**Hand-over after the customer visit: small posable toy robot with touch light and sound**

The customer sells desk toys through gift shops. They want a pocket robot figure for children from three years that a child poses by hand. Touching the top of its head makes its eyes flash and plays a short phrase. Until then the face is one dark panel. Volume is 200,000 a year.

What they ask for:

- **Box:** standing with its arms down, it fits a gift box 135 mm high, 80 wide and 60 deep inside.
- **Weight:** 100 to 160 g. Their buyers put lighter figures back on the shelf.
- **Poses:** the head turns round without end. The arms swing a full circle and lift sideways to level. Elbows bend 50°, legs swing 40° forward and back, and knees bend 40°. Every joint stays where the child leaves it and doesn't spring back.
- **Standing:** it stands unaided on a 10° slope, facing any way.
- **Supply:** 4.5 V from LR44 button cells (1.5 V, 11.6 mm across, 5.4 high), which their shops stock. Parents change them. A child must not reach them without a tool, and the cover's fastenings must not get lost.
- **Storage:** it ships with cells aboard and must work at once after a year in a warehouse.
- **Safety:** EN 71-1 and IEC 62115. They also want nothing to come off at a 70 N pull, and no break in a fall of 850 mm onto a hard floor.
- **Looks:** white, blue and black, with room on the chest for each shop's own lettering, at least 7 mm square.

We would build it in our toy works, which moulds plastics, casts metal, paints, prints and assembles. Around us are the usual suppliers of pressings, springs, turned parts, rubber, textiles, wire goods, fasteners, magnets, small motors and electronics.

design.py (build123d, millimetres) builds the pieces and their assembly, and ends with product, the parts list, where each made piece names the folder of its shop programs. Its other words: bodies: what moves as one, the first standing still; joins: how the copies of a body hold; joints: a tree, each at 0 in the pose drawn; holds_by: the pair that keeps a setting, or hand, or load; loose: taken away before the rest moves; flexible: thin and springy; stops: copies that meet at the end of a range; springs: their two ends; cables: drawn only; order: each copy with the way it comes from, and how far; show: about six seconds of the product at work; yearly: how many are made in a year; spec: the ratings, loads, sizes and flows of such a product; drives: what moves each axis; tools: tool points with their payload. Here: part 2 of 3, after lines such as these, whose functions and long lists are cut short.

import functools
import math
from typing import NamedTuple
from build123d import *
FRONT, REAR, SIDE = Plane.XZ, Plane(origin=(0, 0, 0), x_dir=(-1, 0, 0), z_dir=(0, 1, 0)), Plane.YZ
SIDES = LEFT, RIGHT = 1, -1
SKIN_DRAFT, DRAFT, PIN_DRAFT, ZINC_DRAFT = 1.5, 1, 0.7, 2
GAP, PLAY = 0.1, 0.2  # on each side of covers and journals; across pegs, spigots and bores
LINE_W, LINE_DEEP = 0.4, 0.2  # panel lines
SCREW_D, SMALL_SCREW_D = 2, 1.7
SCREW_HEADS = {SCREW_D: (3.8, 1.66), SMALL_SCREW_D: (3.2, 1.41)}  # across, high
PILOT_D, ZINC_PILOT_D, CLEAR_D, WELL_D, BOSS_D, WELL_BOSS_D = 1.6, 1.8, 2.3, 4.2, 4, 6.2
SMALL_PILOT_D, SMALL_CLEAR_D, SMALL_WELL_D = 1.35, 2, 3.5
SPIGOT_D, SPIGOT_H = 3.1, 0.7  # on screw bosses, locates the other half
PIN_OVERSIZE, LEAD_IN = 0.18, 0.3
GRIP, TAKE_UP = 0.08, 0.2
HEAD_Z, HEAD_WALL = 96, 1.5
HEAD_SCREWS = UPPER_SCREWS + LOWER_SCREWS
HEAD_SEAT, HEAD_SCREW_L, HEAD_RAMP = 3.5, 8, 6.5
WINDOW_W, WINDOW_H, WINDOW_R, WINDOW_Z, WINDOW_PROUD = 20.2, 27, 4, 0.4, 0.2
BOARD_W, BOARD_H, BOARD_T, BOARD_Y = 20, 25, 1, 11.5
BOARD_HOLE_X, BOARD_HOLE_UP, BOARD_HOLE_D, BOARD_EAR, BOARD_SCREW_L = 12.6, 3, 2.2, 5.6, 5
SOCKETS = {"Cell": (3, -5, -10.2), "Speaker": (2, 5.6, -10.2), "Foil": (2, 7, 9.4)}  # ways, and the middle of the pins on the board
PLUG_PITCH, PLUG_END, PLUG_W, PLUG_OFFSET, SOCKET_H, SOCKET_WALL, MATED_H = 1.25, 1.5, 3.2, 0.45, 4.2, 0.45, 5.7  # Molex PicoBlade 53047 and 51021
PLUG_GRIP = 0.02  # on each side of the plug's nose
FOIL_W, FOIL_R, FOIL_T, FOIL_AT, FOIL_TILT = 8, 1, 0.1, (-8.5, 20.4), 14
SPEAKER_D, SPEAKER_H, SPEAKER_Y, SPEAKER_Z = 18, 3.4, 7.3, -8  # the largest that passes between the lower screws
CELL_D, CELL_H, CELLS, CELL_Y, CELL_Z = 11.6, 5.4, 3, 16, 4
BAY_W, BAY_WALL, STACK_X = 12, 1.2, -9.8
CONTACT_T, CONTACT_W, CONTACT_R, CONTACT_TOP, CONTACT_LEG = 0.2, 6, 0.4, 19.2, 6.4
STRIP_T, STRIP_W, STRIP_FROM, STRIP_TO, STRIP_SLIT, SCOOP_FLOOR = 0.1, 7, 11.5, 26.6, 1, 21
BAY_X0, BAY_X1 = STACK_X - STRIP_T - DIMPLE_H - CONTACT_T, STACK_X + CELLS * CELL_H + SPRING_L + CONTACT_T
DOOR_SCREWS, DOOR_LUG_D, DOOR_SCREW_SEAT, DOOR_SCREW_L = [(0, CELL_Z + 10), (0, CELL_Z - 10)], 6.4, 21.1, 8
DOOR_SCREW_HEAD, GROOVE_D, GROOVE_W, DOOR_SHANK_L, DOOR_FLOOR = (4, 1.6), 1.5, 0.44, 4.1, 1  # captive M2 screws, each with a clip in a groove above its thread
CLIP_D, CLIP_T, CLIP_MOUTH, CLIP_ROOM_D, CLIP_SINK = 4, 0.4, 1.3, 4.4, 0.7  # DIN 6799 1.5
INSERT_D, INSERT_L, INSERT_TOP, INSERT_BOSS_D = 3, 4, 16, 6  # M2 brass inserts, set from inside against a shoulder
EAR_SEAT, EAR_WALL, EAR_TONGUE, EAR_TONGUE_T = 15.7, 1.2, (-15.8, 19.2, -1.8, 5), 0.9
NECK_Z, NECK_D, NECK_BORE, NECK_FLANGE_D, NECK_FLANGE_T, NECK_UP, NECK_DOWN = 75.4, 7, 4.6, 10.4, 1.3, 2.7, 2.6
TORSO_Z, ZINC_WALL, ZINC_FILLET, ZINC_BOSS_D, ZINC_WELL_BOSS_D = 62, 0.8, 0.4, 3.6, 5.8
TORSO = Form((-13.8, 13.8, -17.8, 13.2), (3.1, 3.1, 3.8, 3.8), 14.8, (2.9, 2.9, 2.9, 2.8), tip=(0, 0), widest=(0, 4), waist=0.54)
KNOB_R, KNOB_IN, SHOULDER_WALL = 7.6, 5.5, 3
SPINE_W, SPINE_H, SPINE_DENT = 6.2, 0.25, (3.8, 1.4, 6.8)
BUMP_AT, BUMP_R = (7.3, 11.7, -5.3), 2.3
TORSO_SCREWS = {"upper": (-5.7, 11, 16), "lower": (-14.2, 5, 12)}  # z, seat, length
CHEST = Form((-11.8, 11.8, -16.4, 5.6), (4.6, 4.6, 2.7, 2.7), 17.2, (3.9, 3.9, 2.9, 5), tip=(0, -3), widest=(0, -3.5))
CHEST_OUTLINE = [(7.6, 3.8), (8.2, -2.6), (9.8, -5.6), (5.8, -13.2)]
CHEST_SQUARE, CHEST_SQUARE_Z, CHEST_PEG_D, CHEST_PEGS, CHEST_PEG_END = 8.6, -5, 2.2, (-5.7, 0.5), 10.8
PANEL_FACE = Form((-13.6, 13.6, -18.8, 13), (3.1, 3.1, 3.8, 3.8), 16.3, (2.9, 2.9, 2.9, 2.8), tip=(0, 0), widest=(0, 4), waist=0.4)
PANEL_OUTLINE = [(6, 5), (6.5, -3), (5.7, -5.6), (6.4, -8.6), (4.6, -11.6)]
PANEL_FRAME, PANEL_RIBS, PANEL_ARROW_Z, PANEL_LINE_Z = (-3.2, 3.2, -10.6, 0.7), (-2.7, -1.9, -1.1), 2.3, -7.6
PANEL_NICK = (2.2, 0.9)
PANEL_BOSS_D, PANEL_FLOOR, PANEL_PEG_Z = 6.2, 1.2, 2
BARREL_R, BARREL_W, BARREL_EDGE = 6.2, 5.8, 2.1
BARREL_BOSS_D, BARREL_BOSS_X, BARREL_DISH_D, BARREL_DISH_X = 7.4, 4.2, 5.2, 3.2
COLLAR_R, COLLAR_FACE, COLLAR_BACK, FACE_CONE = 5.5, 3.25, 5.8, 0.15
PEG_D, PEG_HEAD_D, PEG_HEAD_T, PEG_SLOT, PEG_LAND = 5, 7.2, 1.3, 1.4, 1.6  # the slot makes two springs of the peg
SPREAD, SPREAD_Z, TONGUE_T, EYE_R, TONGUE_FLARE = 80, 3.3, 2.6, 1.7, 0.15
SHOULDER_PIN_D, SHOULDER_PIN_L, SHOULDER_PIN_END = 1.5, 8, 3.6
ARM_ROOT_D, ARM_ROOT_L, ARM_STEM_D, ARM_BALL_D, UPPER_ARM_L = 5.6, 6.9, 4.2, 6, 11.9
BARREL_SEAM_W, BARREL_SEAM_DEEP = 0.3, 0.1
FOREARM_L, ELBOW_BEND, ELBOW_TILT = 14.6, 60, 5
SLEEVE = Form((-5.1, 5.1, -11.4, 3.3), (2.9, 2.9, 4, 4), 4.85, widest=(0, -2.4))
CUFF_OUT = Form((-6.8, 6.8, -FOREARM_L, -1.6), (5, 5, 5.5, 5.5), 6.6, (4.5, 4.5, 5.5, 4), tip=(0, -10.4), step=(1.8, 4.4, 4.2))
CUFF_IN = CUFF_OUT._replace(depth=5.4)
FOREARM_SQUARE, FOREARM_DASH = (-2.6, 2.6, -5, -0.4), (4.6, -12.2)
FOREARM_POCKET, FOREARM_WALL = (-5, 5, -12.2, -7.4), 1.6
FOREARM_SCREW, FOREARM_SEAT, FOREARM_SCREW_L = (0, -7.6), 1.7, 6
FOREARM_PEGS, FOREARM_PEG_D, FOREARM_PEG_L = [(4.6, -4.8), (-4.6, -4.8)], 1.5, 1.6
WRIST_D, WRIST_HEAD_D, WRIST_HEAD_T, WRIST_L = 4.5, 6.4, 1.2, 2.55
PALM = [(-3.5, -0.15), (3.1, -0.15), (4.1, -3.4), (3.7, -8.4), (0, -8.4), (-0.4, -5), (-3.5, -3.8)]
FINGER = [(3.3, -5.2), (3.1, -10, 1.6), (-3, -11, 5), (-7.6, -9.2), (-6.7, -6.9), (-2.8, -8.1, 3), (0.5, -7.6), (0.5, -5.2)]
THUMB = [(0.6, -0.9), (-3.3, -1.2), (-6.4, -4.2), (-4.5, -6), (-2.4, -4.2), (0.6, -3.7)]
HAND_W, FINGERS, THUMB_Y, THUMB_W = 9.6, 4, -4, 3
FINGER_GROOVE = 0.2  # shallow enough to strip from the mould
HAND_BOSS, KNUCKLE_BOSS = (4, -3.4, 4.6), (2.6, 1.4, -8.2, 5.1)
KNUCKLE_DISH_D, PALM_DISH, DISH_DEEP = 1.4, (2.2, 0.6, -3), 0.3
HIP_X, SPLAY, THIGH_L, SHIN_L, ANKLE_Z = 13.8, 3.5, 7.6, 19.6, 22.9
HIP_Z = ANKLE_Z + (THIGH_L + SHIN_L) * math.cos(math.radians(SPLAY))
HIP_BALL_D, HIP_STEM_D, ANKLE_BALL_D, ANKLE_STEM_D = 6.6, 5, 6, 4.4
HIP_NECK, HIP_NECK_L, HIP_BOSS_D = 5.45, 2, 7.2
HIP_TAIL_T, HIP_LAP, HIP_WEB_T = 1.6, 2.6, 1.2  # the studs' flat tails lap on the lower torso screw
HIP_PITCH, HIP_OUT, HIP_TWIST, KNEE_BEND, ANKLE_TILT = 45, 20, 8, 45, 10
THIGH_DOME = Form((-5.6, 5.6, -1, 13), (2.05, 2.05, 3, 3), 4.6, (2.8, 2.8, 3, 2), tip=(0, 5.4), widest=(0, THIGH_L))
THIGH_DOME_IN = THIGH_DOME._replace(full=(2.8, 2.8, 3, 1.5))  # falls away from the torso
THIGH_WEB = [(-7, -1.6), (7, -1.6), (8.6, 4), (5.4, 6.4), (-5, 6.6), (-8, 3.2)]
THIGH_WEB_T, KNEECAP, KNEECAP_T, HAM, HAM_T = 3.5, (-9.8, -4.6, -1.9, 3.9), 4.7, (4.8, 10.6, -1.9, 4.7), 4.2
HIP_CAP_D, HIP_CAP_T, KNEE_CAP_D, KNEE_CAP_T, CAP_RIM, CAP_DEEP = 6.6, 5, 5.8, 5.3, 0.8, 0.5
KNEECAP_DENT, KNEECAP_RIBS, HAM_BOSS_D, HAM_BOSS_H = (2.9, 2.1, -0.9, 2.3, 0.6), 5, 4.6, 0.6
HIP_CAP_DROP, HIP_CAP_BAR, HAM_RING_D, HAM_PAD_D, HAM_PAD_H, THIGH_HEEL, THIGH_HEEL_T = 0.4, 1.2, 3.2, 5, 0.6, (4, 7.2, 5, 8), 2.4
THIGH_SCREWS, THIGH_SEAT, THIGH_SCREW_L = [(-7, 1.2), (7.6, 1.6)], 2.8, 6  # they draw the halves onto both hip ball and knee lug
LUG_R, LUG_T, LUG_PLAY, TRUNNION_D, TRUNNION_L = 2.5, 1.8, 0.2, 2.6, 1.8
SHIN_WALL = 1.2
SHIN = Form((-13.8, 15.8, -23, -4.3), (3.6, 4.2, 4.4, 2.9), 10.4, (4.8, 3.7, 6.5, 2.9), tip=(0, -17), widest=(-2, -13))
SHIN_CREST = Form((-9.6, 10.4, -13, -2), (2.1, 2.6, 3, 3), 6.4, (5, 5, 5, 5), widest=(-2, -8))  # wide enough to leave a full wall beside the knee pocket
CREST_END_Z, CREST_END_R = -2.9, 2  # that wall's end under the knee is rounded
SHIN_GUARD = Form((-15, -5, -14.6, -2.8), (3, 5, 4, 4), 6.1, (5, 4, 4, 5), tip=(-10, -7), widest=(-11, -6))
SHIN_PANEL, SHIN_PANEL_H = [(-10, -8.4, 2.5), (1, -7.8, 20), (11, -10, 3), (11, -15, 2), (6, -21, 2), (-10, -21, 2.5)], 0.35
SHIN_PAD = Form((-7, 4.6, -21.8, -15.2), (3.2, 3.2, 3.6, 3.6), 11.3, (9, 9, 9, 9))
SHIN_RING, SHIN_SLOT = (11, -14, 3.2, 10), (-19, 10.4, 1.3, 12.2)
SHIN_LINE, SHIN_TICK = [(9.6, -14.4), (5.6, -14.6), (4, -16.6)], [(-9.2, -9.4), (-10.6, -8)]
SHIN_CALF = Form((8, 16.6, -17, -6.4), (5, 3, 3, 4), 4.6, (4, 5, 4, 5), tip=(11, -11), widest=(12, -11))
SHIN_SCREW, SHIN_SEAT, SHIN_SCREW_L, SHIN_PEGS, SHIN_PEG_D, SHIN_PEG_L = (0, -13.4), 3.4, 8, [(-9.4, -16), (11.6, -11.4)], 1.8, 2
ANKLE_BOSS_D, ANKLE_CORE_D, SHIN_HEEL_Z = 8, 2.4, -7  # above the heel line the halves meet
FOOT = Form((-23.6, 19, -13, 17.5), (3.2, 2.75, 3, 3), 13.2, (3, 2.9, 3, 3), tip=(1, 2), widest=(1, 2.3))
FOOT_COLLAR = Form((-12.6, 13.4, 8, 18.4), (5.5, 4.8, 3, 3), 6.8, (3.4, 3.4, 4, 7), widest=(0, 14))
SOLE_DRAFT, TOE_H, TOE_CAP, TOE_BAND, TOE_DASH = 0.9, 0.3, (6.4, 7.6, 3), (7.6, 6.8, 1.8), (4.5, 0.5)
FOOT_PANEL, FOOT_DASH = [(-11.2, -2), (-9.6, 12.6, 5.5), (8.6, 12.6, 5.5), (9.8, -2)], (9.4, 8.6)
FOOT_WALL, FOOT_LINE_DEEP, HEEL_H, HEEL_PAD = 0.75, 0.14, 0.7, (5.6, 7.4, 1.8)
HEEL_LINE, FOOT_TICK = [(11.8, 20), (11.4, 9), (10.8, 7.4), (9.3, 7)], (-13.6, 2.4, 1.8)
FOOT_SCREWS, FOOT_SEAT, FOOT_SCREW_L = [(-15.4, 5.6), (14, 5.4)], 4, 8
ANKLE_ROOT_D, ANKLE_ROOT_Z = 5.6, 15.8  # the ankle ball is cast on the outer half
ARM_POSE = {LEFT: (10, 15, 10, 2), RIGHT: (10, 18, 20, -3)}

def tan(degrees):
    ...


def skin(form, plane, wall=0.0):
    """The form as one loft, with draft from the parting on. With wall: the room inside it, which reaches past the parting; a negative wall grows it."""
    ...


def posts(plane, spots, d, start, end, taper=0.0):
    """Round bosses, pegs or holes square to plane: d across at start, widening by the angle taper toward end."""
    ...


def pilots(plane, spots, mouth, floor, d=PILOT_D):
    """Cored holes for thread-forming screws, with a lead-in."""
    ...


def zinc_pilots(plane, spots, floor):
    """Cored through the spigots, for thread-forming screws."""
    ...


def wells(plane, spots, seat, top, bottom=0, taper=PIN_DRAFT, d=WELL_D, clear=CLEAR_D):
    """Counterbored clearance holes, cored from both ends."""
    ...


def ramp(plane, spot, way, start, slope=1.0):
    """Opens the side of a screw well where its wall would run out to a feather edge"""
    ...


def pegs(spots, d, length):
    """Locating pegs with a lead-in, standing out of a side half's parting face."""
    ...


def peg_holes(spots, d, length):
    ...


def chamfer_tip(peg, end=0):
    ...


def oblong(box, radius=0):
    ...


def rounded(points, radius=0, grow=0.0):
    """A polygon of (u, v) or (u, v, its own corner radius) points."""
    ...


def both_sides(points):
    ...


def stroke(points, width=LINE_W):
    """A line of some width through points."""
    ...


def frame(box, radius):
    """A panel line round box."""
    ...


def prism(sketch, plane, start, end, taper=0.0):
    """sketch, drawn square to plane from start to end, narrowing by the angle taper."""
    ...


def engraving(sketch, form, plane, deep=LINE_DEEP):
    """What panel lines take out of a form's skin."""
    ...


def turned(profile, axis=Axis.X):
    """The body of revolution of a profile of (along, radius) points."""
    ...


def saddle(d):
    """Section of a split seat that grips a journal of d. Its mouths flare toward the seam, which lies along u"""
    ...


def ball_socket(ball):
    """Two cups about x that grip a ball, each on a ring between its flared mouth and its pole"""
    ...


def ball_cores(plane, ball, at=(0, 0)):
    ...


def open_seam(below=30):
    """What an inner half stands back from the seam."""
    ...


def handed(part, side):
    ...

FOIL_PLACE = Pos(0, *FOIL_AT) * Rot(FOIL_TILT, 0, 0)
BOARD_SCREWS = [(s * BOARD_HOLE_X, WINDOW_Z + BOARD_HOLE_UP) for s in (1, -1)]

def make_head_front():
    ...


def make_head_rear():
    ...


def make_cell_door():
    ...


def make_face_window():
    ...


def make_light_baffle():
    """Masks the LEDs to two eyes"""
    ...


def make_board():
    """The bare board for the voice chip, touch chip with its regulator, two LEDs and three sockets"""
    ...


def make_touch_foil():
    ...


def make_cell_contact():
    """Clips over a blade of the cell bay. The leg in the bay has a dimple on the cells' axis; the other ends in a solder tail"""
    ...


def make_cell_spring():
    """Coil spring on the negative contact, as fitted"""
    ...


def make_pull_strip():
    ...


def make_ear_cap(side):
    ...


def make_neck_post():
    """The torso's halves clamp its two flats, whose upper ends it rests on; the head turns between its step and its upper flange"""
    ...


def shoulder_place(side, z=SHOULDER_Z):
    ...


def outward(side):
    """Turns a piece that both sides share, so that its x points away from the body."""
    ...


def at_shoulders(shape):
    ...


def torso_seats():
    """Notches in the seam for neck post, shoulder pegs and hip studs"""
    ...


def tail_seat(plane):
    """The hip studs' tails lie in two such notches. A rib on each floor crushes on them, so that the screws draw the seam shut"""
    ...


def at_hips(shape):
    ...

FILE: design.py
def torso_half(plane, bosses):
    """The shell that both halves share, with the seats of neck, shoulders and hips."""
    hip_z, inner, top = HIP_Z - TORSO_Z, HIP_X - HIP_NECK - HIP_NECK_L, NECK_Z - TORSO_Z - NECK_DOWN
    rim, lean = math.sqrt(KNOB_R ** 2 - KNOB_IN ** 2), tan(ZINC_DRAFT) * 16
    with BuildPart() as knob:
        with BuildSketch(Plane.XY):
            with BuildLine():
                Polyline((-COLLAR_BACK - KNOB_IN - KNOB_R, 0), (-COLLAR_BACK, 0), (-COLLAR_BACK, PEG_D / 2), (-COLLAR_BACK - FACE_CONE, rim))
                RadiusArc((-COLLAR_BACK - FACE_CONE, rim), (-COLLAR_BACK - KNOB_IN - KNOB_R, 0), -KNOB_R)
            make_face()
        revolve(axis=Axis.X)
    hip_boss = turned([(inner - 1.5, 0), (inner - 1.5, HIP_BOSS_D / 2), (HIP_X - HIP_NECK - 2 * FACE_CONE, HIP_BOSS_D / 2), (HIP_X - HIP_NECK + FACE_CONE, 0)])
    with BuildPart() as room:
        add(skin(TORSO, plane, ZINC_WALL))
        add(at_shoulders(wedge(-COLLAR_BACK - SHOULDER_WALL, 9)), mode=Mode.SUBTRACT)
        add(prism(oblong((-6.1 - lean, 6.1 + lean, top - lean - 0.2, top + 6)), plane, 14, -2, ZINC_DRAFT), mode=Mode.SUBTRACT)
        for s in (1, -1):
            add(prism(oblong((*sorted((s * (inner - lean - 0.2), s * 14)), hip_z - 8, hip_z + HIP_BOSS_D / 2 - 0.2 + lean)), plane, 14, -2, ZINC_DRAFT), mode=Mode.SUBTRACT)
        add(prism(oblong((-HIP_WEB_T / 2 - lean / 2, HIP_WEB_T / 2 + lean / 2, TORSO_SCREW_SPOTS[1][1], TORSO_SCREW_SPOTS[0][1])), plane, 15, -1, ZINC_DRAFT / 2), mode=Mode.SUBTRACT)
        add(bosses, mode=Mode.SUBTRACT)
        split(bisect_by=plane)
        wall = room.faces().filter_by(GeomType.BSPLINE)
        roots = [e for e in (room.faces() - wall).edges() if e in wall.edges() and GAP < plane.to_local_coords(e.center()).Z < TORSO.depth - 1]
        fillet(list(dict.fromkeys(roots)), ZINC_FILLET)
    with BuildPart() as half:
        add(skin(TORSO, plane, -SPINE_H))
        add(prism(oblong((-SPINE_W / 2 - 0.3, SPINE_W / 2 + 0.3, 1, NECK_Z - TORSO_Z - 1.2)), plane, 4, 18, ZINC_DRAFT), mode=Mode.INTERSECT)
        add(skin(TORSO, plane))
        add([split(shape, plane, mode=Mode.PRIVATE) for shape in at_shoulders(knob.part) + at_hips(hip_boss)])
        add(room.part, mode=Mode.SUBTRACT)
        add([*torso_seats(), tail_seat(plane)], mode=Mode.SUBTRACT)
    return half.part


def wedge(x, half):
    """All that lies beyond x, within half of the axis, with draft both ways from the seam."""
    lean = tan(ZINC_DRAFT) * 16
    return prism(rounded([(x - lean, -16), (x, 0), (x - lean, 16), (x + 8, 16), (x + 8, -16)]), Plane.XY, -half, half)


TORSO_SCREW_SPOTS = [(0, z) for z, _, _ in TORSO_SCREWS.values()]


def make_torso_front():
    r = ZINC_BOSS_D / 2 + 15 * tan(ZINC_DRAFT)
    lower = prism(oblong((-r, r, -22, TORSO_SCREW_SPOTS[1][1] + r), 2), FRONT, 14, -1, ZINC_DRAFT)
    peg_boss = prism(oblong((-2.1, 2.1, CHEST_PEGS[0], CHEST_PEGS[1] + 2.1), 2), FRONT, 15, CHEST_PEG_END - 1.3, ZINC_DRAFT)
    with BuildPart() as front:
        add(torso_half(FRONT, [*posts(FRONT, TORSO_SCREW_SPOTS[:1], ZINC_BOSS_D, -1, 15, ZINC_DRAFT), lower, peg_boss]))
        add(posts(FRONT, TORSO_SCREW_SPOTS[:1], SPIGOT_D, 0, -SPIGOT_H, -10))
        for z, seat, length in TORSO_SCREWS.values():
            add(zinc_pilots(FRONT, [(0, z)], length - seat + 0.6), mode=Mode.SUBTRACT)
        add(posts(FRONT, [(0, z) for z in CHEST_PEGS], CHEST_PEG_D, CHEST_PEG_END - 0.3, 16, ZINC_DRAFT), mode=Mode.SUBTRACT)
    return front.part


def make_torso_rear():
    (upper, upper_seat, _), (lower, lower_seat, _) = TORSO_SCREWS.values()
    floor = upper_seat - PANEL_FLOOR
    bosses = [*posts(REAR, [(0, upper)], BOSS_D + 0.5, -1, 15, ZINC_DRAFT), *posts(REAR, [(0, upper)], PANEL_BOSS_D + 2 * (ZINC_WALL + GAP), floor - ZINC_WALL, 15, ZINC_DRAFT),
              *(prism(oblong((-r, r, -22, lower + r), r - 0.2), REAR, 14, end, ZINC_DRAFT) for r, end in ((ZINC_WELL_BOSS_D / 2 + 0.4, lower_seat - 1), (BOSS_D / 2 + 0.7, -1)))]
    with BuildPart() as rear:
        add(torso_half(REAR, bosses))
        add(bumps())
        add(engraving(oblong((-SPINE_DENT[0] / 2, SPINE_DENT[0] / 2, SPINE_DENT[2] - SPINE_DENT[1] / 2, SPINE_DENT[2] + SPINE_DENT[1] / 2), 0.6), TORSO, REAR, 0.2), mode=Mode.SUBTRACT)
        add(posts(REAR, [(0, upper)], PANEL_BOSS_D + 2 * GAP, floor, 16, ZINC_DRAFT) + posts(REAR, [(0, upper)], CLEAR_D - 0.1, floor, 0, DRAFT), mode=Mode.SUBTRACT)
        add(wells(REAR, [(0, lower)], lower_seat, 16, taper=ZINC_DRAFT) + [pelvis_ramp()], mode=Mode.SUBTRACT)
        add(posts(REAR, TORSO_SCREW_SPOTS[:1], SPIGOT_D + PLAY, 0, SPIGOT_H + PLAY, -10) + posts(REAR, [(0, PANEL_PEG_Z)], CHEST_PEG_D + PLAY, 12, 16), mode=Mode.SUBTRACT)
    return rear.part


def pelvis_ramp():
    z, seat, _ = TORSO_SCREWS["lower"]
    return ramp(REAR, (0, z), (0, -1), seat + 0.05, 0.1)


def bumps():
    """Two studs that flank the back panel."""
    x, y, z = BUMP_AT
    with BuildPart() as studs:
        for stud in posts(REAR, [(x, z), (-x, z)], 2 * BUMP_R - 1.4, y + BUMP_R, 6, 4):
            add(stud.fillet(1.2, stud.edges().sort_by(Axis.Y)[-1:]))
        add(skin(TORSO, REAR, ZINC_WALL / 2), mode=Mode.SUBTRACT)
    return studs.part


def make_chest_plate():
    with BuildPart() as plate:
        add(prism(rounded(both_sides(CHEST_OUTLINE), 2.2), FRONT, 2, CHEST.depth + 1, DRAFT))
        add(skin(CHEST, FRONT), mode=Mode.INTERSECT)
        add(engraving(frame((-CHEST_SQUARE / 2, CHEST_SQUARE / 2, CHEST_SQUARE_Z - CHEST_SQUARE / 2, CHEST_SQUARE_Z + CHEST_SQUARE / 2), 1.3), CHEST, FRONT), mode=Mode.SUBTRACT)
        add(skin(TORSO, FRONT, -SPINE_H), mode=Mode.SUBTRACT)
        add(posts(FRONT, [(0, z) for z in CHEST_PEGS], CHEST_PEG_D - PLAY, CHEST_PEG_END, TORSO.depth + 1, ZINC_DRAFT))
    return plate.part


def make_back_panel():
    z, seat, _ = TORSO_SCREWS["upper"]
    face = PANEL_FACE
    with BuildSketch() as lines:
        add(frame(PANEL_FRAME, 1.2))
        with Locations(*[(0, v) for v in PANEL_RIBS]):
            Rectangle(3.2, LINE_W)
        with Locations((0, PANEL_ARROW_Z)):
            RegularPolygon(1.1, 3, rotation=-90)
        with Locations((0, PANEL_FRAME[3] - LINE_W)):
            RectangleRounded(*PANEL_NICK, 0.3)
        with Locations(*[(s * (PANEL_FRAME[1] + 2), PANEL_LINE_Z) for s in (1, -1)]):
            Rectangle(4, LINE_W)
    with BuildPart() as panel:
        add(prism(rounded(both_sides(PANEL_OUTLINE), 1.8), REAR, 4, face.depth + 1, DRAFT))
        add(skin(face, REAR), mode=Mode.INTERSECT)
        add(engraving(lines.sketch, face, REAR), mode=Mode.SUBTRACT)
        add(skin(TORSO, REAR, -SPINE_H), mode=Mode.SUBTRACT)
        add(posts(REAR, [(0, z)], PANEL_BOSS_D, seat - PANEL_FLOOR, TORSO.depth + 0.3, ZINC_DRAFT) + posts(REAR, [(0, PANEL_PEG_Z)], CHEST_PEG_D, 13, TORSO.depth + 0.7))
        add(wells(REAR, [(0, z)], seat, face.depth + 1, seat - PANEL_FLOOR), mode=Mode.SUBTRACT)
    return panel.part


# ---------------------------------------------------------------- arms

def tongue_outline():
    root = EYE_R + TONGUE_FLARE
    with BuildSketch() as shape:
        Circle(EYE_R)
        add(rounded([(0, EYE_R), (-COLLAR_FACE - 1, root), (-COLLAR_FACE - 1, -root), (0, -EYE_R)]))
    return shape.sketch


def tongue_slot():
    """Its ends meet the tongue's flanks, and stop the spread"""
    r = EYE_R + GAP + 0.03
    with BuildSketch() as shape:
        Circle(r)
        for angle in (0, SPREAD):
            add(oblong((-BARREL_R, 0, -r, r)), rotation=-angle)
        add(rounded([(0, 0), (-BARREL_R, 0), (-BARREL_R, BARREL_R), (-BARREL_R / tan(SPREAD), BARREL_R)]))
    return prism(Pos(0, SPREAD_Z) * shape.sketch, FRONT, -TONGUE_T / 2 - GAP, TONGUE_T / 2 + GAP)


def barrel_pocket():
    """The barrel is cored out behind the collar"""
    with BuildSketch() as shape:
        Circle(BARREL_R - BARREL_EDGE - 0.3)
        with Locations((0, SPREAD_Z - EYE_R - 1)):
            Rectangle(2 * BARREL_R, BARREL_R, align=(Align.CENTER, Align.MIN), mode=Mode.SUBTRACT)
        fillet(shape.vertices(), 0.8)
    return prism(shape.sketch, SIDE, -BARREL_W / 2, BARREL_W / 2 - 1.6, 2 * DRAFT)


def make_shoulder_peg():
    """The collar turns in the torso on its slotted, headed peg; the upper arm spreads on its tongue"""
    seat, r = -COLLAR_BACK - SHOULDER_WALL - GAP, PEG_D / 2
    with BuildPart() as peg:
        add(turned([(seat - PEG_HEAD_T, 0), (seat - PEG_HEAD_T + FACE_CONE, PEG_HEAD_D / 2), (seat - FACE_CONE, PEG_HEAD_D / 2), (seat, r), (-COLLAR_BACK, r),
                    (-COLLAR_BACK + FACE_CONE, COLLAR_R), (-COLLAR_FACE - FACE_CONE, COLLAR_R), (-COLLAR_FACE + 0.05, 0)]))
        fillet([e for e in peg.edges().filter_by(GeomType.CIRCLE) if abs(e.radius - COLLAR_R) < 0.01], 0.8)
        add(prism(Pos(0, SPREAD_Z) * tongue_outline(), FRONT, -TONGUE_T / 2, TONGUE_T / 2))
        add(posts(FRONT, [(0, SPREAD_Z)], SHOULDER_PIN_D, -TONGUE_T, TONGUE_T), mode=Mode.SUBTRACT)
        slot = oblong((seat - PEG_HEAD_T - 2, -COLLAR_BACK - GAP, -PEG_SLOT / 2, PEG_SLOT / 2), PEG_SLOT / 2 - 0.2)
        add([prism(slot, plane, 0, PEG_HEAD_D, -DRAFT) for plane in (FRONT, Plane(FRONT.origin, FRONT.x_dir, -FRONT.z_dir))], mode=Mode.SUBTRACT)
    return peg.part


def make_upper_arm(side):
    with BuildPart() as arm:
        with BuildSketch(Plane.XY) as section:
            Rectangle(BARREL_W, BARREL_R, align=(Align.CENTER, Align.MIN))
            fillet(section.vertices().group_by(Axis.Y)[-1], BARREL_EDGE)
            add(rounded([(0, BARREL_R - BARREL_SEAM_DEEP), (BARREL_SEAM_W / 2, BARREL_R), (-BARREL_SEAM_W / 2, BARREL_R)]), mode=Mode.SUBTRACT)
        revolve(axis=Axis.X)
        boss = posts(SIDE, [(0, 0)], BARREL_BOSS_D, BARREL_BOSS_X, 2, 4)[0]
        add(boss.fillet(0.4, boss.edges().sort_by(Axis.X)[-1:]))
        add(turned([(-4, 0), (-4, ARM_ROOT_D / 2), (-ARM_ROOT_L + 0.6, ARM_ROOT_D / 2), (-ARM_ROOT_L, ARM_STEM_D / 2), (-UPPER_ARM_L, ARM_STEM_D / 2), (-UPPER_ARM_L, 0)], Axis.Z))
        with Locations((0, 0, -UPPER_ARM_L)):
            Sphere(ARM_BALL_D / 2, rotation=(0, 90, 0))
        add(posts(SIDE, [(0, 0)], BARREL_DISH_D, BARREL_DISH_X, BARREL_BOSS_X, 5), mode=Mode.SUBTRACT)
        add([tongue_slot(), barrel_pocket(), pin_hole(), *ball_cores(SIDE, ARM_BALL_D, (0, -UPPER_ARM_L))], mode=Mode.SUBTRACT)
    return handed(arm.part, side)


def pin_hole():
    """Open at the back of the barrel, which is one piece"""
    return posts(FRONT, [(0, SPREAD_Z)], SHOULDER_PIN_D, SHOULDER_PIN_END, -BARREL_R - 1)[0]


def elbow_slot():
    """The stem swings in it, either way along the seam"""
    half, reach = ARM_STEM_D / 2 + 0.05, 9
    with BuildPart() as slot:
        revolve(Rot(-ELBOW_BEND, 0, 0) * (Plane.XZ * rounded(both_sides([(half + 0.03, 0), (half + 0.03 + reach * tan(ELBOW_TILT), reach)]))), Axis.X, 2 * ELBOW_BEND)
        add([posts(Plane.XY, [(0, 0)], 2 * half, 0, reach, ELBOW_TILT)[0].rotate(Axis.X, s * (ELBOW_BEND - ELBOW_TILT + 1)) for s in (1, -1)])
    return slot.part


def wrist_bore():
    """Grips the hand's peg"""
    return prism(saddle(WRIST_D).rotate(Axis.Z, 90), Plane.XY, -FOREARM_L - 2, -FOREARM_L + WRIST_L + 1)


def make_forearm(outer):
    """One screw from the inner side draws the halves onto elbow ball and wrist peg."""
    cuff = CUFF_OUT if outer else CUFF_IN
    with BuildPart() as pocket:
        add(prism(oblong(FOREARM_POCKET, 1.2), SIDE, 0, cuff.depth - FOREARM_WALL, 2 * DRAFT))
        add(posts(SIDE, [FOREARM_SCREW], BOSS_D if outer else WELL_BOSS_D - 0.4, 0, cuff.depth, DRAFT), mode=Mode.SUBTRACT)
    with BuildPart() as half:
        add(skin(SLEEVE, SIDE))
        if outer:
            add(engraving(frame(FOREARM_SQUARE, 0.7), SLEEVE, SIDE), mode=Mode.SUBTRACT)
        add(skin(cuff, SIDE))
        if outer:
            add(engraving(oblong((-FOREARM_DASH[0] / 2, FOREARM_DASH[0] / 2, FOREARM_DASH[1] - 0.3, FOREARM_DASH[1] + 0.3), 0.25), cuff, SIDE), mode=Mode.SUBTRACT)
        add([pocket.part, ball_socket(ARM_BALL_D), elbow_slot(), wrist_bore()], mode=Mode.SUBTRACT)
        if outer:
            add(pegs(FOREARM_PEGS, FOREARM_PEG_D, FOREARM_PEG_L))
            add(pilots(SIDE, [FOREARM_SCREW], 0, FOREARM_SCREW_L - FOREARM_SEAT + 0.6), mode=Mode.SUBTRACT)
        else:
            add(open_seam(), mode=Mode.SUBTRACT)
            add(peg_holes(FOREARM_PEGS, FOREARM_PEG_D, FOREARM_PEG_L) + wells(SIDE, [FOREARM_SCREW], FOREARM_SEAT, cuff.depth + 1), mode=Mode.SUBTRACT)
    return half.part


def slab(points, radius, y, width, edge):
    """A profile with draft both ways from its middle at y, and rounded edges."""
    with BuildPart() as piece:
        add([prism(rounded(points, radius), FRONT, -y, -y + s * width / 2, SKIN_DRAFT) for s in (1, -1)])
        fillet([e for f in piece.faces().filter_by(Axis.Y) for e in f.edges()], edge)
    return piece.part


def make_hand(side):
    d, z, x = HAND_BOSS
    pitch = (HAND_W - 0.8) / FINGERS
    with BuildPart() as hand:
        add(slab(PALM, 1.1, 0, HAND_W, 0.8))
        for k in range(FINGERS // 2):
            finger = prism(rounded(FINGER, 0.9, grow=-k * pitch * tan(DRAFT)), FRONT, k * pitch, (k + 1) * pitch, DRAFT)
            finger = finger.chamfer(FINGER_GROOVE, None, [e for f in finger.faces().filter_by(Axis.Y) for e in f.edges()])
            add([finger, finger.mirror(FRONT)])
        add(slab(THUMB, 0.95, THUMB_Y, THUMB_W, 0.6))
        boss = posts(SIDE, [(0, z)], d, x, 2)[0]
        add(boss.fillet(0.3, boss.edges().sort_by(Axis.X)[-1:]))
        add(posts(FRONT, [KNUCKLE_BOSS[1:3]], KNUCKLE_BOSS[0], -KNUCKLE_BOSS[3], KNUCKLE_BOSS[3]))
        for s in (1, -1):
            add(posts(FRONT, [KNUCKLE_BOSS[1:3]], KNUCKLE_DISH_D, s * (KNUCKLE_BOSS[3] - DISH_DEEP), s * KNUCKLE_BOSS[3], 10), mode=Mode.SUBTRACT)
        add(posts(FRONT, [PALM_DISH[1:]], PALM_DISH[0], DISH_DEEP - HAND_W / 2, -HAND_W / 2, 10), mode=Mode.SUBTRACT)
        add(turned([(-1, 0), (-1, WRIST_D / 2), (WRIST_L, WRIST_D / 2), (WRIST_L + 0.05, WRIST_HEAD_D / 2), (WRIST_L + WRIST_HEAD_T - LEAD_IN, WRIST_HEAD_D / 2),
                    (WRIST_L + WRIST_HEAD_T, WRIST_HEAD_D / 2 - LEAD_IN), (WRIST_L + WRIST_HEAD_T, 0)], Axis.Z))
    return handed(hand.part, side)


# ---------------------------------------------------------------- legs

def make_hip_stud():
    """A ball on a full round stem. Beyond the torso's wall the stem ends in a flat tail, notched for the lower torso screw"""
    r, end, shoulder, screw = HIP_STEM_D / 2, -HIP_X - HIP_LAP, HIP_LAP + 2 * PLAY - HIP_X, TORSO_Z + TORSO_SCREWS["lower"][0] - HIP_Z
    with BuildPart() as stud:
        Sphere(HIP_BALL_D / 2, rotation=(0, 90, 0))
        add(turned([(end, 0), (end + 0.1, r - 0.5), (end + 0.5, r), (0, r), (0, 0)]))
        add(prism(rounded([(end - 1, 0), (shoulder, 0), (shoulder + 0.3, -r - 1), (end - 1, -r - 1)], 0.3), Plane.XY, -r - 1, r + 1), mode=Mode.SUBTRACT)
        add(prism(rounded([(end - 1, HIP_TAIL_T), (shoulder + 0.6, HIP_TAIL_T), (shoulder + 2, r + 0.5), (end - 1, r + 0.5)], 0.3), Plane.XY, -r - 1, r + 1), mode=Mode.SUBTRACT)
        add(posts(REAR, [(HIP_X, screw)], SCREW_D + PLAY, 0, r, ZINC_DRAFT) + ball_cores(FRONT, HIP_BALL_D), mode=Mode.SUBTRACT)
    return stud.part


def block(box, radius, depth, edge):
    """A drafted pad on a side half, with a rounded edge."""
    with BuildPart() as pad:
        add(prism(oblong(box, radius) if isinstance(box, tuple) else rounded(box, radius), SIDE, 0, depth, 2 * DRAFT))
        fillet(pad.faces().sort_by(Axis.X)[-1].edges(), edge)
    return pad.part


def knee_slot():
    """Room for the shin's lug, from straight to fully bent; a raised pad on the cheek grips the lug"""
    with BuildSketch() as shape:
        Circle(LUG_R + PLAY)
        for angle in (0, KNEE_BEND):
            add(oblong((-LUG_R - 0.05, LUG_R + 0.05, -6, 0)), rotation=angle)
    return prism(shape.sketch, SIDE, -1, LUG_T + LUG_PLAY) - posts(SIDE, [(0, 0)], 2 * LUG_R - 0.4, LUG_T - GRIP / 2, LUG_T + LUG_PLAY, 20)[0]


def kneecap_dent():
    low, high, z0, z1, deep = KNEECAP_DENT
    return prism(rounded(both_sides([(low, z0), (high, z1)]), 0.6), FRONT, -KNEECAP[0] - deep, -KNEECAP[0] + 1)


def hip_opening():
    """The stud's stem swings in it"""
    flare = HIP_OUT / 2 + SPLAY
    return Pos(0, 0, THIGH_L) * Rot(0, -flare, 0) * posts(SIDE, [(0, 0)], (HIP_STEM_D + 0.1) / math.cos(math.radians(flare)) + 2 * tan(flare), 1, 7, flare)[0]


def make_thigh(side, outer):
    ham_z, cap_z = (HAM[2] + HAM[3]) / 2, THIGH_L - HIP_CAP_DROP
    with BuildPart() as half:
        add(skin(THIGH_DOME if outer else THIGH_DOME_IN, SIDE))
        add([block(THIGH_WEB, 1.5, THIGH_WEB_T, 1), block(KNEECAP, 1.2, KNEECAP_T, 0.7), block(HAM, 1.4, HAM_T, 0.7), block(THIGH_HEEL, 0.8, THIGH_HEEL_T, 0.5)])
        for z, d, height in [(0, KNEE_CAP_D, KNEE_CAP_T)] + [(cap_z, HIP_CAP_D, HIP_CAP_T)] * outer:
            cap = posts(SIDE, [(0, z)], d - 0.2, height, 0, DRAFT)[0]
            add(cap.fillet(0.3, cap.edges().sort_by(Axis.X)[-1:]))
            add(posts(SIDE, [(0, z)], d - 0.2 - 2 * CAP_RIM, height - CAP_DEEP, height, 5), mode=Mode.SUBTRACT)
        add(split(posts(REAR, [(0, ham_z)], HAM_BOSS_D, HAM[1] - 1, HAM[1] + HAM_BOSS_H)[0], SIDE, mode=Mode.PRIVATE))
        add(posts(SIDE, THIGH_SCREWS[1:], HAM_PAD_D, HAM_T - 1, HAM_T + HAM_PAD_H, -5))
        with BuildSketch(REAR.offset(HAM[1] + HAM_BOSS_H)):
            with Locations((0, ham_z)):
                Circle(HAM_RING_D / 2 + LINE_W / 2)
                Circle(HAM_RING_D / 2 - LINE_W / 2, mode=Mode.SUBTRACT)
        extrude(amount=-LINE_DEEP / 2, mode=Mode.SUBTRACT)
        add([kneecap_dent(), Pos(0, 0, THIGH_L) * ball_socket(HIP_BALL_D), knee_slot()], mode=Mode.SUBTRACT)
        add(posts(SIDE, [(0, 0)], TRUNNION_D + PLAY, 0, LUG_T + TRUNNION_L + PLAY), mode=Mode.SUBTRACT)
        if outer:
            add(prism(oblong((-HIP_CAP_BAR / 2, HIP_CAP_BAR / 2, cap_z - 2, cap_z + 2), 0.5), SIDE, HIP_CAP_T - CAP_DEEP, HIP_CAP_T - LINE_DEEP))
            with BuildSketch(SIDE.offset(KNEECAP_T)):
                with Locations((KNEECAP[0] + 1.9, (KNEECAP[2] + KNEECAP[3]) / 2)), GridLocations(0, 0.8, 1, KNEECAP_RIBS):
                    Rectangle(1.8, LINE_W)
            extrude(amount=-LINE_DEEP, mode=Mode.SUBTRACT)
            add(pilots(SIDE, THIGH_SCREWS, 0, THIGH_SCREW_L - THIGH_SEAT + 0.55, SMALL_PILOT_D), mode=Mode.SUBTRACT)
        else:
            add([hip_opening(), open_seam(), *wells(SIDE, THIGH_SCREWS, THIGH_SEAT, KNEE_CAP_T, d=SMALL_WELL_D, clear=SMALL_CLEAR_D)], mode=Mode.SUBTRACT)
    return handed(half.part, side if outer else -side)


def pocket_outline(grow=0.0):
    with BuildSketch() as shape:
        Circle(math.hypot(HAM[1], HAM[3]) + 0.5 + grow)
        add(oblong((0, 20, HAM[2] - grow - 0.04, 20)), rotation=-KNEE_BEND, mode=Mode.INTERSECT)
        add(oblong((0.5 - grow, 20, -20, 5)), mode=Mode.INTERSECT)
    return shape.sketch


def knee_pocket():
    """The back of the thigh sinks into it, and stops on its floor"""
    return prism(pocket_outline(), SIDE, -1.5, HAM_T + HAM_PAD_H + 0.3, DRAFT)


def beside_lug():
    """Room for the thigh's cheek, open to the side"""
    with BuildSketch() as shape:
        add(pocket_outline(0.05) & oblong((0, LUG_R + 0.1 + CREST_END_R, -10, 0)))
        add(oblong((LUG_R + 0.1, 10, -12, CREST_END_Z), CREST_END_R), mode=Mode.SUBTRACT)
        Circle(KNEE_CAP_D / 2 + 0.2)
    return prism(shape.sketch, SIDE, LUG_T, SHIN.depth, -DRAFT)


def ankle_socket():
    """Grips the foot's ball, with a cored hole behind each cup and a mouth in which the stem tilts"""
    flare = ANKLE_TILT + SPLAY
    with BuildPart() as socket:
        add(ball_socket(ANKLE_BALL_D))
        add(posts(SIDE, [(0, 0)], ANKLE_CORE_D, 0, SHIN.depth - SHIN_WALL, -DRAFT))
        add(posts(Plane.XY, [(0, 0)], (ANKLE_STEM_D + 0.1) / math.cos(math.radians(flare)), 0, -5, flare))
    return Pos(0, 0, -SHIN_L) * socket.part


def shin_slot():
    z, length, width, floor = SHIN_SLOT
    return prism(rounded([(-2, z - width / 2), (length / 2, z - width / 2 + 0.1), (length / 2, z + width / 2 - 0.1), (-2, z + width / 2)], 0.5), FRONT, floor, floor + 5).rotate(Axis.Z, -DRAFT)


@functools.cache
def shin_skin():
    y, z, d, x = SHIN_RING
    with BuildPart() as shin:
        add(skin(SHIN, SIDE, -SHIN_PANEL_H))
        add(prism(rounded(SHIN_PANEL), SIDE, 3, 14), mode=Mode.INTERSECT)
        add(skin(SHIN, SIDE))
        add([engraving(stroke(SHIN_LINE), SHIN, SIDE, -0.1), engraving(stroke(SHIN_TICK), SHIN, SIDE)], mode=Mode.SUBTRACT)
        for form in (SHIN_CREST, SHIN_GUARD, SHIN_PAD, SHIN_CALF):
            add(skin(form, SIDE))
        add(posts(SIDE, [(y, z)], d, x, 4, DRAFT))
        add(posts(SIDE, [(y, z)], d - 1.4, x - 0.4, x + 1, 5), mode=Mode.SUBTRACT)
        add(shin_slot(), mode=Mode.SUBTRACT)
    return shin.part


def make_shin(side, outer):
    with BuildPart() as room:
        add(skin(SHIN, SIDE, SHIN_WALL))
        add(prism(pocket_outline(SHIN_WALL), SIDE, SHIN.depth + 1, -1.5, DRAFT), mode=Mode.SUBTRACT)
        add(posts(SIDE, [SHIN_SCREW], BOSS_D if outer else WELL_BOSS_D, -2, 12, DRAFT), mode=Mode.SUBTRACT)
        add([prism(oblong((min(y, 1.6 * y) - 2.1, max(y, 1.6 * y) + 2.1, z - 2.1, z + 2.1), 2), SIDE, 11, -2, DRAFT) for y, z in SHIN_PEGS], mode=Mode.SUBTRACT)
        add(prism(oblong((-18, 1 - SHIN_SLOT[3], -28, SHIN_SLOT[0] + 1.8), 0.5), SIDE, 11, -2, DRAFT), mode=Mode.SUBTRACT)  # backs the slot
        add(prism(oblong((-ANKLE_BOSS_D / 2, ANKLE_BOSS_D / 2, -SHIN_L - ANKLE_BOSS_D, -SHIN_L + ANKLE_BOSS_D / 2 + 0.4), 3.6), SIDE, -2, 11, -DRAFT), mode=Mode.SUBTRACT)  # round the ankle ball
    with BuildPart() as half:
        add(shin_skin())
        add(room.part, mode=Mode.SUBTRACT)
        add([knee_pocket(), beside_lug()], mode=Mode.SUBTRACT)
        with BuildSketch(SIDE):
            Circle(LUG_R)
            Rectangle(2 * LUG_R, 5.6, align=(Align.CENTER, Align.MAX))
        extrude(amount=LUG_T)
        add(chamfer_tip(posts(SIDE, [(0, 0)], TRUNNION_D, LUG_T, LUG_T + TRUNNION_L)[0], -1))
        add(ankle_socket(), mode=Mode.SUBTRACT)
        if outer:
            add(pegs(SHIN_PEGS, SHIN_PEG_D, SHIN_PEG_L))
            add(pilots(SIDE, [SHIN_SCREW], 0, SHIN_SCREW_L - SHIN_SEAT + 0.6), mode=Mode.SUBTRACT)
        else:
            add(open_seam(SHIN_HEEL_Z), mode=Mode.SUBTRACT)
            add(peg_holes(SHIN_PEGS, SHIN_PEG_D, SHIN_PEG_L) + wells(SIDE, [SHIN_SCREW], SHIN_SEAT, 14), mode=Mode.SUBTRACT)
    return handed(half.part, side if outer else -side)

def under_sole(lift=0.0, taper=SOLE_DRAFT):
    return prism(rounded([(-3, lift - 3 * tan(taper)), (20, lift + 20 * tan(taper)), (20, -20), (-3, -20)]), FRONT, -30, 30)


def ankle_post():
    """Ball, stem and root, astride the seam"""
    top, root, r = FOOT_COLLAR.box[3], ANKLE_ROOT_D / 2, ANKLE_STEM_D / 2
    with BuildPart() as post:
        add(turned([(ANKLE_ROOT_Z - FACE_CONE, 0), (ANKLE_ROOT_Z, root), (top + GAP, root), (top + 0.8, r), (ANKLE_Z, r), (ANKLE_Z, 0)], Axis.Z))
        with Locations((0, 0, ANKLE_Z)):
            Sphere(ANKLE_BALL_D / 2)
    return post.part


def ankle_notch():
    """In the inner half, round the ankle post's root"""
    return prism(saddle(ANKLE_ROOT_D + PLAY).rotate(Axis.Z, 90), Plane.XY, ANKLE_ROOT_Z - 1, ANKLE_Z)


@functools.cache
def foot_skin():
    (cap_w, cap_z, cap_r), (band_w, band_z, band_r), (dash_z, dash_h) = TOE_CAP, TOE_BAND, TOE_DASH
    with BuildSketch() as toe:
        add(rounded([(-5, cap_z - 0.2), (cap_w, cap_z + 0.2), (cap_w, 25), (-5, 25)], cap_r))
        add(rounded([(-5, band_z + 0.2), (band_w, band_z - 0.2), (band_w, -5), (-5, -5)], band_r))
    heel_w, heel_z, heel_r = HEEL_PAD
    with BuildPart() as heel:
        add(skin(FOOT, SIDE, -HEEL_H))
        add(prism(rounded([(-5, heel_z + 0.2), (heel_w, heel_z - 0.2), (heel_w, -5), (-5, -5)], heel_r), FRONT, -FOOT_COLLAR.box[1], -30), mode=Mode.INTERSECT)
    with BuildSketch() as lines:
        add(stroke(HEEL_LINE))
        add(rounded(FOOT_PANEL, grow=LINE_W / 2))
        add(rounded(FOOT_PANEL, grow=-LINE_W / 2), mode=Mode.SUBTRACT)
        with Locations((0, FOOT_DASH[1])):
            SlotOverall(FOOT_DASH[0], 2 * LINE_W)
        with Locations(FOOT_TICK[:2]):
            SlotOverall(FOOT_TICK[2], 1.5 * LINE_W)
    with BuildPart() as foot:
        add(skin(FOOT, SIDE, -TOE_H))
        add(prism(toe.sketch, FRONT, -FOOT_COLLAR.box[0] - 2, 30), mode=Mode.INTERSECT)
        add([skin(FOOT, SIDE), heel.part])
        add(prism(lines.sketch, SIDE, FOOT_COLLAR.depth + 0.5, 16) - skin(FOOT, SIDE, FOOT_LINE_DEEP), mode=Mode.SUBTRACT)
        add(prism(oblong((-30, FOOT.box[0] + 0.15, dash_z - dash_h / 2, dash_z + dash_h / 2)), SIDE, 0, 10), mode=Mode.SUBTRACT)
        add(skin(FOOT_COLLAR, SIDE))
        add(under_sole(), mode=Mode.SUBTRACT)
    return foot.part


def make_foot(side, outer):
    with BuildPart() as room:
        add([skin(FOOT, SIDE, FOOT_WALL), skin(FOOT_COLLAR, SIDE, FOOT_WALL)])
        add(under_sole(FOOT_WALL, 1.4), mode=Mode.SUBTRACT)
        fillet([e for e in room.faces().filter_by(GeomType.PLANE).sort_by(Axis.Z)[0].edges() if e.center().X > 0], ZINC_FILLET)
        add(posts(SIDE, FOOT_SCREWS, ZINC_BOSS_D if outer else BOSS_D + 0.4, -2, 14, 1.6), mode=Mode.SUBTRACT)
        if not outer:
            add(posts(SIDE, FOOT_SCREWS, ZINC_WELL_BOSS_D, FOOT_SEAT - 1, 14, ZINC_DRAFT), mode=Mode.SUBTRACT)
        fillet([e for f in room.faces().filter_by(GeomType.CONE) for e in f.edges().filter_by(GeomType.BSPLINE)], ZINC_FILLET)
        if outer:
            add(prism(oblong((-ANKLE_ROOT_D / 2, ANKLE_ROOT_D / 2, ANKLE_ROOT_Z - FACE_CONE, ANKLE_Z), ZINC_FILLET), SIDE, -2, 14, -ZINC_DRAFT), mode=Mode.SUBTRACT)  # carries the ankle post
    with BuildPart() as half:
        add(foot_skin())
        add(room.part, mode=Mode.SUBTRACT)
        if outer:
            add(ankle_post())
            add(posts(SIDE, FOOT_SCREWS, SPIGOT_D, 0, -SPIGOT_H, -10))
            add(zinc_pilots(SIDE, FOOT_SCREWS, FOOT_SCREW_L - FOOT_SEAT + 0.6), mode=Mode.SUBTRACT)
        else:
            add([ankle_notch(), *wells(SIDE, FOOT_SCREWS, FOOT_SEAT, 15, taper=ZINC_DRAFT)], mode=Mode.SUBTRACT)
            add(posts(SIDE, FOOT_SCREWS, SPIGOT_D + PLAY, 0, SPIGOT_H + PLAY, -10), mode=Mode.SUBTRACT)
    return handed(half.part, side if outer else -side)


# ---------------------------------------------------------------- bought parts

def cross_recess(d, top):
    with BuildSketch() as cross:
        Rectangle(d, d / 4)
        Rectangle(d / 4, d)
    return prism(cross.sketch, Plane.XY, top, top - 0.45 * d)


def make_screw(length, d=SCREW_D):
    """Pan-head thread-forming screw with a cross recess."""
    r, (head, high) = d / 2, SCREW_HEADS[d]
    with BuildPart() as screw:
        add(turned([(-length, 0), (-length, 0.1 * d), (0.8 * d - length, r), (0, r), (0, head / 2), (0.58 * high, head / 2), (high, 0.65 * d), (high, 0)], Axis.Z))
        add(cross_recess(d, high), mode=Mode.SUBTRACT)
    return screw.part


def make_door_screw():
    """Captive M2 pan-head screw, grooved for its clip where the plain shank ends."""
    r, groove, (head, high) = SCREW_D / 2, GROOVE_D / 2, DOOR_SCREW_HEAD
    with BuildPart() as screw:
        add(turned([(-DOOR_SCREW_L, 0), (-DOOR_SCREW_L, r - LEAD_IN), (LEAD_IN - DOOR_SCREW_L, r), (-DOOR_SHANK_L, r), (-DOOR_SHANK_L, groove), (GROOVE_W - DOOR_SHANK_L, groove), (GROOVE_W - DOOR_SHANK_L, r),
                    (0, r), (0, head / 2), (0.45 * high, head / 2), (high, 0.3 * head), (high, 0)], Axis.Z))
        add(cross_recess(SCREW_D, high), mode=Mode.SUBTRACT)
    return screw.part


def make_door_clip():
    with BuildPart() as clip:
        with BuildSketch():
            Circle(CLIP_D / 2)
            Circle(GROOVE_D / 2, mode=Mode.SUBTRACT)
            Rectangle(CLIP_D, CLIP_MOUTH, align=(Align.MIN, Align.CENTER), mode=Mode.SUBTRACT)
        extrude(amount=CLIP_T)
    return clip.part


def make_door_insert():
    return turned([(0, SCREW_D / 2), (0, INSERT_D / 2), (-INSERT_L, INSERT_D / 2), (-INSERT_L, SCREW_D / 2)], Axis.Z)


def plug_outline(ways, nose=False, grow=0.0):
    """The housing of plug and socket, or the plug's nose, which two cut corners key."""
    u, v = (ways - 1) * PLUG_PITCH / 2 + PLUG_END - SOCKET_WALL * nose, PLUG_W / 2 - SOCKET_WALL * nose
    return rounded(both_sides([(u, -v), (u, v - SOCKET_WALL), (u - SOCKET_WALL, v)] if nose else [(u, -v), (u, v)]), grow=grow)


def make_socket(ways):
    """Upright board socket, without its pins."""
    with BuildPart() as socket:
        extrude(plug_outline(ways), SOCKET_H)
        add(prism(plug_outline(ways, nose=True), Plane.XY, MATED_H - SOCKET_H, SOCKET_H), mode=Mode.SUBTRACT)
    return socket.part


def make_plug(ways):
    """Crimp plug, about the foot of its socket."""
    with BuildPart() as plug:
        add(prism(plug_outline(ways, nose=True, grow=PLUG_GRIP), Plane.XY, MATED_H - SOCKET_H, SOCKET_H))
        add(prism(plug_outline(ways), Plane.XY, SOCKET_H, MATED_H))
    return plug.part


def make_pin(d, length):
    """ISO 8751 light-duty coiled spring pin at its free size, which its holes squeeze to d."""
    r, bore, lead = (d + PIN_OVERSIZE) / 2, 0.4 * d, d / 4
    return turned([(0, bore - 0.15), (0, r - 0.15), (lead, r), (length - lead, r), (length, r - 0.15), (length, bore - 0.15), (length - lead, bore), (lead, bore)], Axis.Z)


def make_cell():
    """IEC LR44, with its negative cap up."""
    return turned([(0, 0), (0, CELL_D / 2 - 0.2), (0.2, CELL_D / 2), (CELL_H - 0.9, CELL_D / 2), (CELL_H - 0.5, 4.6), (CELL_H, 4.3), (CELL_H, 0)], Axis.Z)


def make_speaker():
    """Film-cone speaker, facing down."""
    r = SPEAKER_D / 2
    return turned([(0.5, 0), (0.5, r - 1.4), (0, r - 1.2), (0, r), (1.6, r), (2.2, 5), (SPEAKER_H, 4.6), (SPEAKER_H, 0)], Axis.Z)


# ---------------------------------------------------------------- places

HEAD, TORSO_AT = Pos(0, 0, HEAD_Z), Pos(0, 0, TORSO_Z)
SHOULDER = {s: shoulder_place(s) * Rot(-ARM_POSE[s][0], 0, 0) for s in SIDES}
ELBOW = {s: SHOULDER[s] * Pos(0, 0, -UPPER_ARM_L) * Rot(0, ARM_POSE[s][3], 0) * Rot(-ARM_POSE[s][1], 0, 0) for s in SIDES}
WRIST = {s: ELBOW[s] * Pos(0, 0, -FOREARM_L) * Rot(0, 0, s * ARM_POSE[s][2]) for s in SIDES}
HIP = {s: Pos(s * HIP_X, 0, HIP_Z) for s in SIDES}
KNEE = {s: HIP[s] * Rot(0, -s * SPLAY, 0) * Pos(0, 0, -THIGH_L) for s in SIDES}
ANKLE = {s: KNEE[s] * Pos(0, 0, -SHIN_L) for s in SIDES}
SOLE = {s: Pos(ANKLE[s].position.X, 0, 0) for s in SIDES}
BOARD = HEAD * Pos(0, BOARD_T - BOARD_Y, WINDOW_Z) * Rot(90, 0, 0)
FROM_BEHIND = Rot(-90, 0, 0)
SOCKET = {name: BOARD * Pos(x, y + PLUG_OFFSET, 0) * Rot(0, 180, 0) for name, (_, x, y) in SOCKETS.items()}


def from_inside(side):
    return Rot(0, -90 * side, 0)


if __name__ == "__main__":
    screws = {length: make_screw(length) for length in (5, 6, 8, 12, 16)}
    contact, cell, peg, hip_stud = make_cell_contact(), make_cell(), make_shoulder_peg(), make_hip_stud()
    forearm_outer, forearm_inner = make_forearm(True), make_forearm(False)
    shoulder_pin, thigh_screw = make_pin(SHOULDER_PIN_D, SHOULDER_PIN_L), make_screw(THIGH_SCREW_L, SMALL_SCREW_D)
    door_screw, door_clip, door_insert = make_door_screw(), make_door_clip(), make_door_insert()
    upper, lower = TORSO_SCREWS.values()
    assembly = Compound(children=[
        TORSO_AT * make_torso_front(),  # Torso front-1
        TORSO_AT * make_torso_rear(),  # Torso rear-1
        TORSO_AT * make_chest_plate(),  # Chest plate-1
        TORSO_AT * make_back_panel(),  # Back panel-1
        TORSO_AT * Pos(0, upper[1], upper[0]) * FROM_BEHIND * screws[upper[2]],  # Panel screw-1
        TORSO_AT * Pos(0, lower[1], lower[0]) * FROM_BEHIND * screws[lower[2]],  # Torso screw-1
        Pos(0, 0, NECK_Z) * make_neck_post(),  # Neck post-1
        HEAD * make_head_front(),  # Head front-1
        HEAD * make_head_rear(),  # Head rear-1
        HEAD * make_face_window(),  # Face window-1
        HEAD * make_light_baffle(),  # Light baffle-1
        HEAD * make_cell_door(),  # Cell door-1
        HEAD * Pos(EAR_SEAT, 0, 0) * make_ear_cap(LEFT),  # Left ear cap-1
        HEAD * Pos(-EAR_SEAT, 0, 0) * make_ear_cap(RIGHT),  # Right ear cap-1
        BOARD * make_board(),  # Board-1
        *[HEAD * Pos(x, BOARD_T - BOARD_Y, z) * FROM_BEHIND * screws[BOARD_SCREW_L] for x, z in BOARD_SCREWS],  # Board screw
        SOCKET["Cell"] * make_socket(SOCKETS["Cell"][0]),  # Cell socket-1
        SOCKET["Cell"] * make_plug(SOCKETS["Cell"][0]),  # Cell plug-1
        SOCKET["Speaker"] * make_socket(SOCKETS["Speaker"][0]),  # Speaker socket-1
        SOCKET["Speaker"] * make_plug(SOCKETS["Speaker"][0]),  # Speaker plug-1
        SOCKET["Foil"] * make_socket(SOCKETS["Foil"][0]),  # Foil socket-1
        SOCKET["Foil"] * make_plug(SOCKETS["Foil"][0]),  # Foil plug-1
        HEAD * FOIL_PLACE * Pos(0, 0, -FOIL_T) * make_touch_foil(),  # Touch foil-1
        HEAD * Pos(0, SPEAKER_Y, SPEAKER_Z) * Rot(90, 0, 0) * make_speaker(),  # Speaker-1
        HEAD * Pos(BAY_X0, CONTACT_TOP, CELL_Z) * contact,  # Cell contact-1
        HEAD * Pos(BAY_X1, CONTACT_TOP, CELL_Z) * Rot(0, 180, 0) * contact,  # Cell contact-2
        HEAD * Pos(STACK_X + CELLS * CELL_H, CELL_Y, CELL_Z) * Rot(0, 90, 0) * make_cell_spring(),  # Cell spring-1
        *[HEAD * Pos(STACK_X + k * CELL_H, CELL_Y, CELL_Z) * Rot(0, 90, 0) * cell for k in range(CELLS)],  # Cell
        HEAD * Pos(STACK_X, (STRIP_FROM + STRIP_TO) / 2, CELL_Z) * Rot(0, -90, 0) * Rot(0, 0, 90) * make_pull_strip(),  # Pull strip-1
        *[HEAD * Pos(x, DOOR_SCREW_SEAT, z) * FROM_BEHIND * door_screw for x, z in DOOR_SCREWS],  # Door screw
        *[HEAD * Pos(x, DOOR_SCREW_SEAT - DOOR_SHANK_L, z) * FROM_BEHIND * door_clip for x, z in DOOR_SCREWS],  # Door clip
        *[HEAD * Pos(x, INSERT_TOP, z) * FROM_BEHIND * door_insert for x, z in DOOR_SCREWS],  # Door insert
        *[HEAD * Pos(x, HEAD_SEAT, z) * FROM_BEHIND * screws[HEAD_SCREW_L] for x, z in HEAD_SCREWS],  # Head screw
        *[SHOULDER[s] * outward(s) * peg for s in SIDES],  # Shoulder peg
        *[SHOULDER[s] * Pos(0, -SHOULDER_PIN_END, SPREAD_Z) * FROM_BEHIND * shoulder_pin for s in SIDES],  # Shoulder pin
        SHOULDER[LEFT] * make_upper_arm(LEFT),  # Left upper arm-1
        SHOULDER[RIGHT] * make_upper_arm(RIGHT),  # Right upper arm-1
        *[ELBOW[s] * outward(s) * forearm_outer for s in SIDES],  # Forearm outer
        *[ELBOW[s] * outward(-s) * forearm_inner for s in SIDES],  # Forearm inner
        *[ELBOW[s] * Pos(-s * FOREARM_SEAT, *FOREARM_SCREW) * from_inside(s) * screws[FOREARM_SCREW_L] for s in SIDES],  # Forearm screw
        WRIST[LEFT] * make_hand(LEFT),  # Left hand-1
        WRIST[RIGHT] * make_hand(RIGHT),  # Right hand-1
        *[HIP[s] * outward(s) * hip_stud for s in SIDES],  # Hip stud
        KNEE[LEFT] * make_thigh(LEFT, True),  # Left thigh outer-1
        KNEE[LEFT] * make_thigh(LEFT, False),  # Left thigh inner-1
        KNEE[RIGHT] * make_thigh(RIGHT, True),  # Right thigh outer-1
        KNEE[RIGHT] * make_thigh(RIGHT, False),  # Right thigh inner-1
        *[KNEE[s] * Pos(-s * THIGH_SEAT, y, z) * from_inside(s) * thigh_screw for s in SIDES for y, z in THIGH_SCREWS],  # Thigh screw
        KNEE[LEFT] * make_shin(LEFT, True),  # Left shin outer-1
        KNEE[LEFT] * make_shin(LEFT, False),  # Left shin inner-1
        KNEE[RIGHT] * make_shin(RIGHT, True),  # Right shin outer-1
        KNEE[RIGHT] * make_shin(RIGHT, False),  # Right shin inner-1
        *[KNEE[s] * Pos(-s * SHIN_SEAT, *SHIN_SCREW) * from_inside(s) * screws[SHIN_SCREW_L] for s in SIDES],  # Shin screw
        SOLE[LEFT] * make_foot(LEFT, True),  # Left foot outer-1
        SOLE[LEFT] * make_foot(LEFT, False),  # Left foot inner-1
        SOLE[RIGHT] * make_foot(RIGHT, True),  # Right foot outer-1
        SOLE[RIGHT] * make_foot(RIGHT, False),  # Right foot inner-1
        *[SOLE[s] * Pos(-s * FOOT_SEAT, y, z) * from_inside(s) * screws[FOOT_SCREW_L] for s in SIDES for y, z in FOOT_SCREWS],  # Foot screw
    ])


def point(place, *at):
    return [round(v, 3) for v in (place * Pos(*(at or (0, 0, 0)))).position]


def way(place, *along):
    return [round(v, 5) for v in (place * Pos(*along)).position - place.position]


def moulded(name, finish, material="ABS"):
    return {name: {"folder": name.lower().replace(" ", "_"), "material": material, "finish": finish}}


def put(copies, direction, travel):
    return {"put": copies if isinstance(copies, list) else [copies], "from": direction, "travel": travel}


WHITE, BLACK, BLUE = "#e6edf1 plastic", "#15171a plastic", "#1565c8 paint"
NYLON, ACETAL = "PA6-GF30", "acetal (POM)"
NAME, NUMBER = {LEFT: "Left", RIGHT: "Right"}, {LEFT: 1, RIGHT: 2}
AHEAD, BEHIND, UP, DOWN = [0, -1, 0], [0, 1, 0], [0, 0, 1], [0, 0, -1]
HEAD_SCREW_COPIES, CELL_COPIES = [f"Head screw-{k + 1}" for k in range(len(HEAD_SCREWS))], [f"Cell-{k + 1}" for k in range(CELLS)]
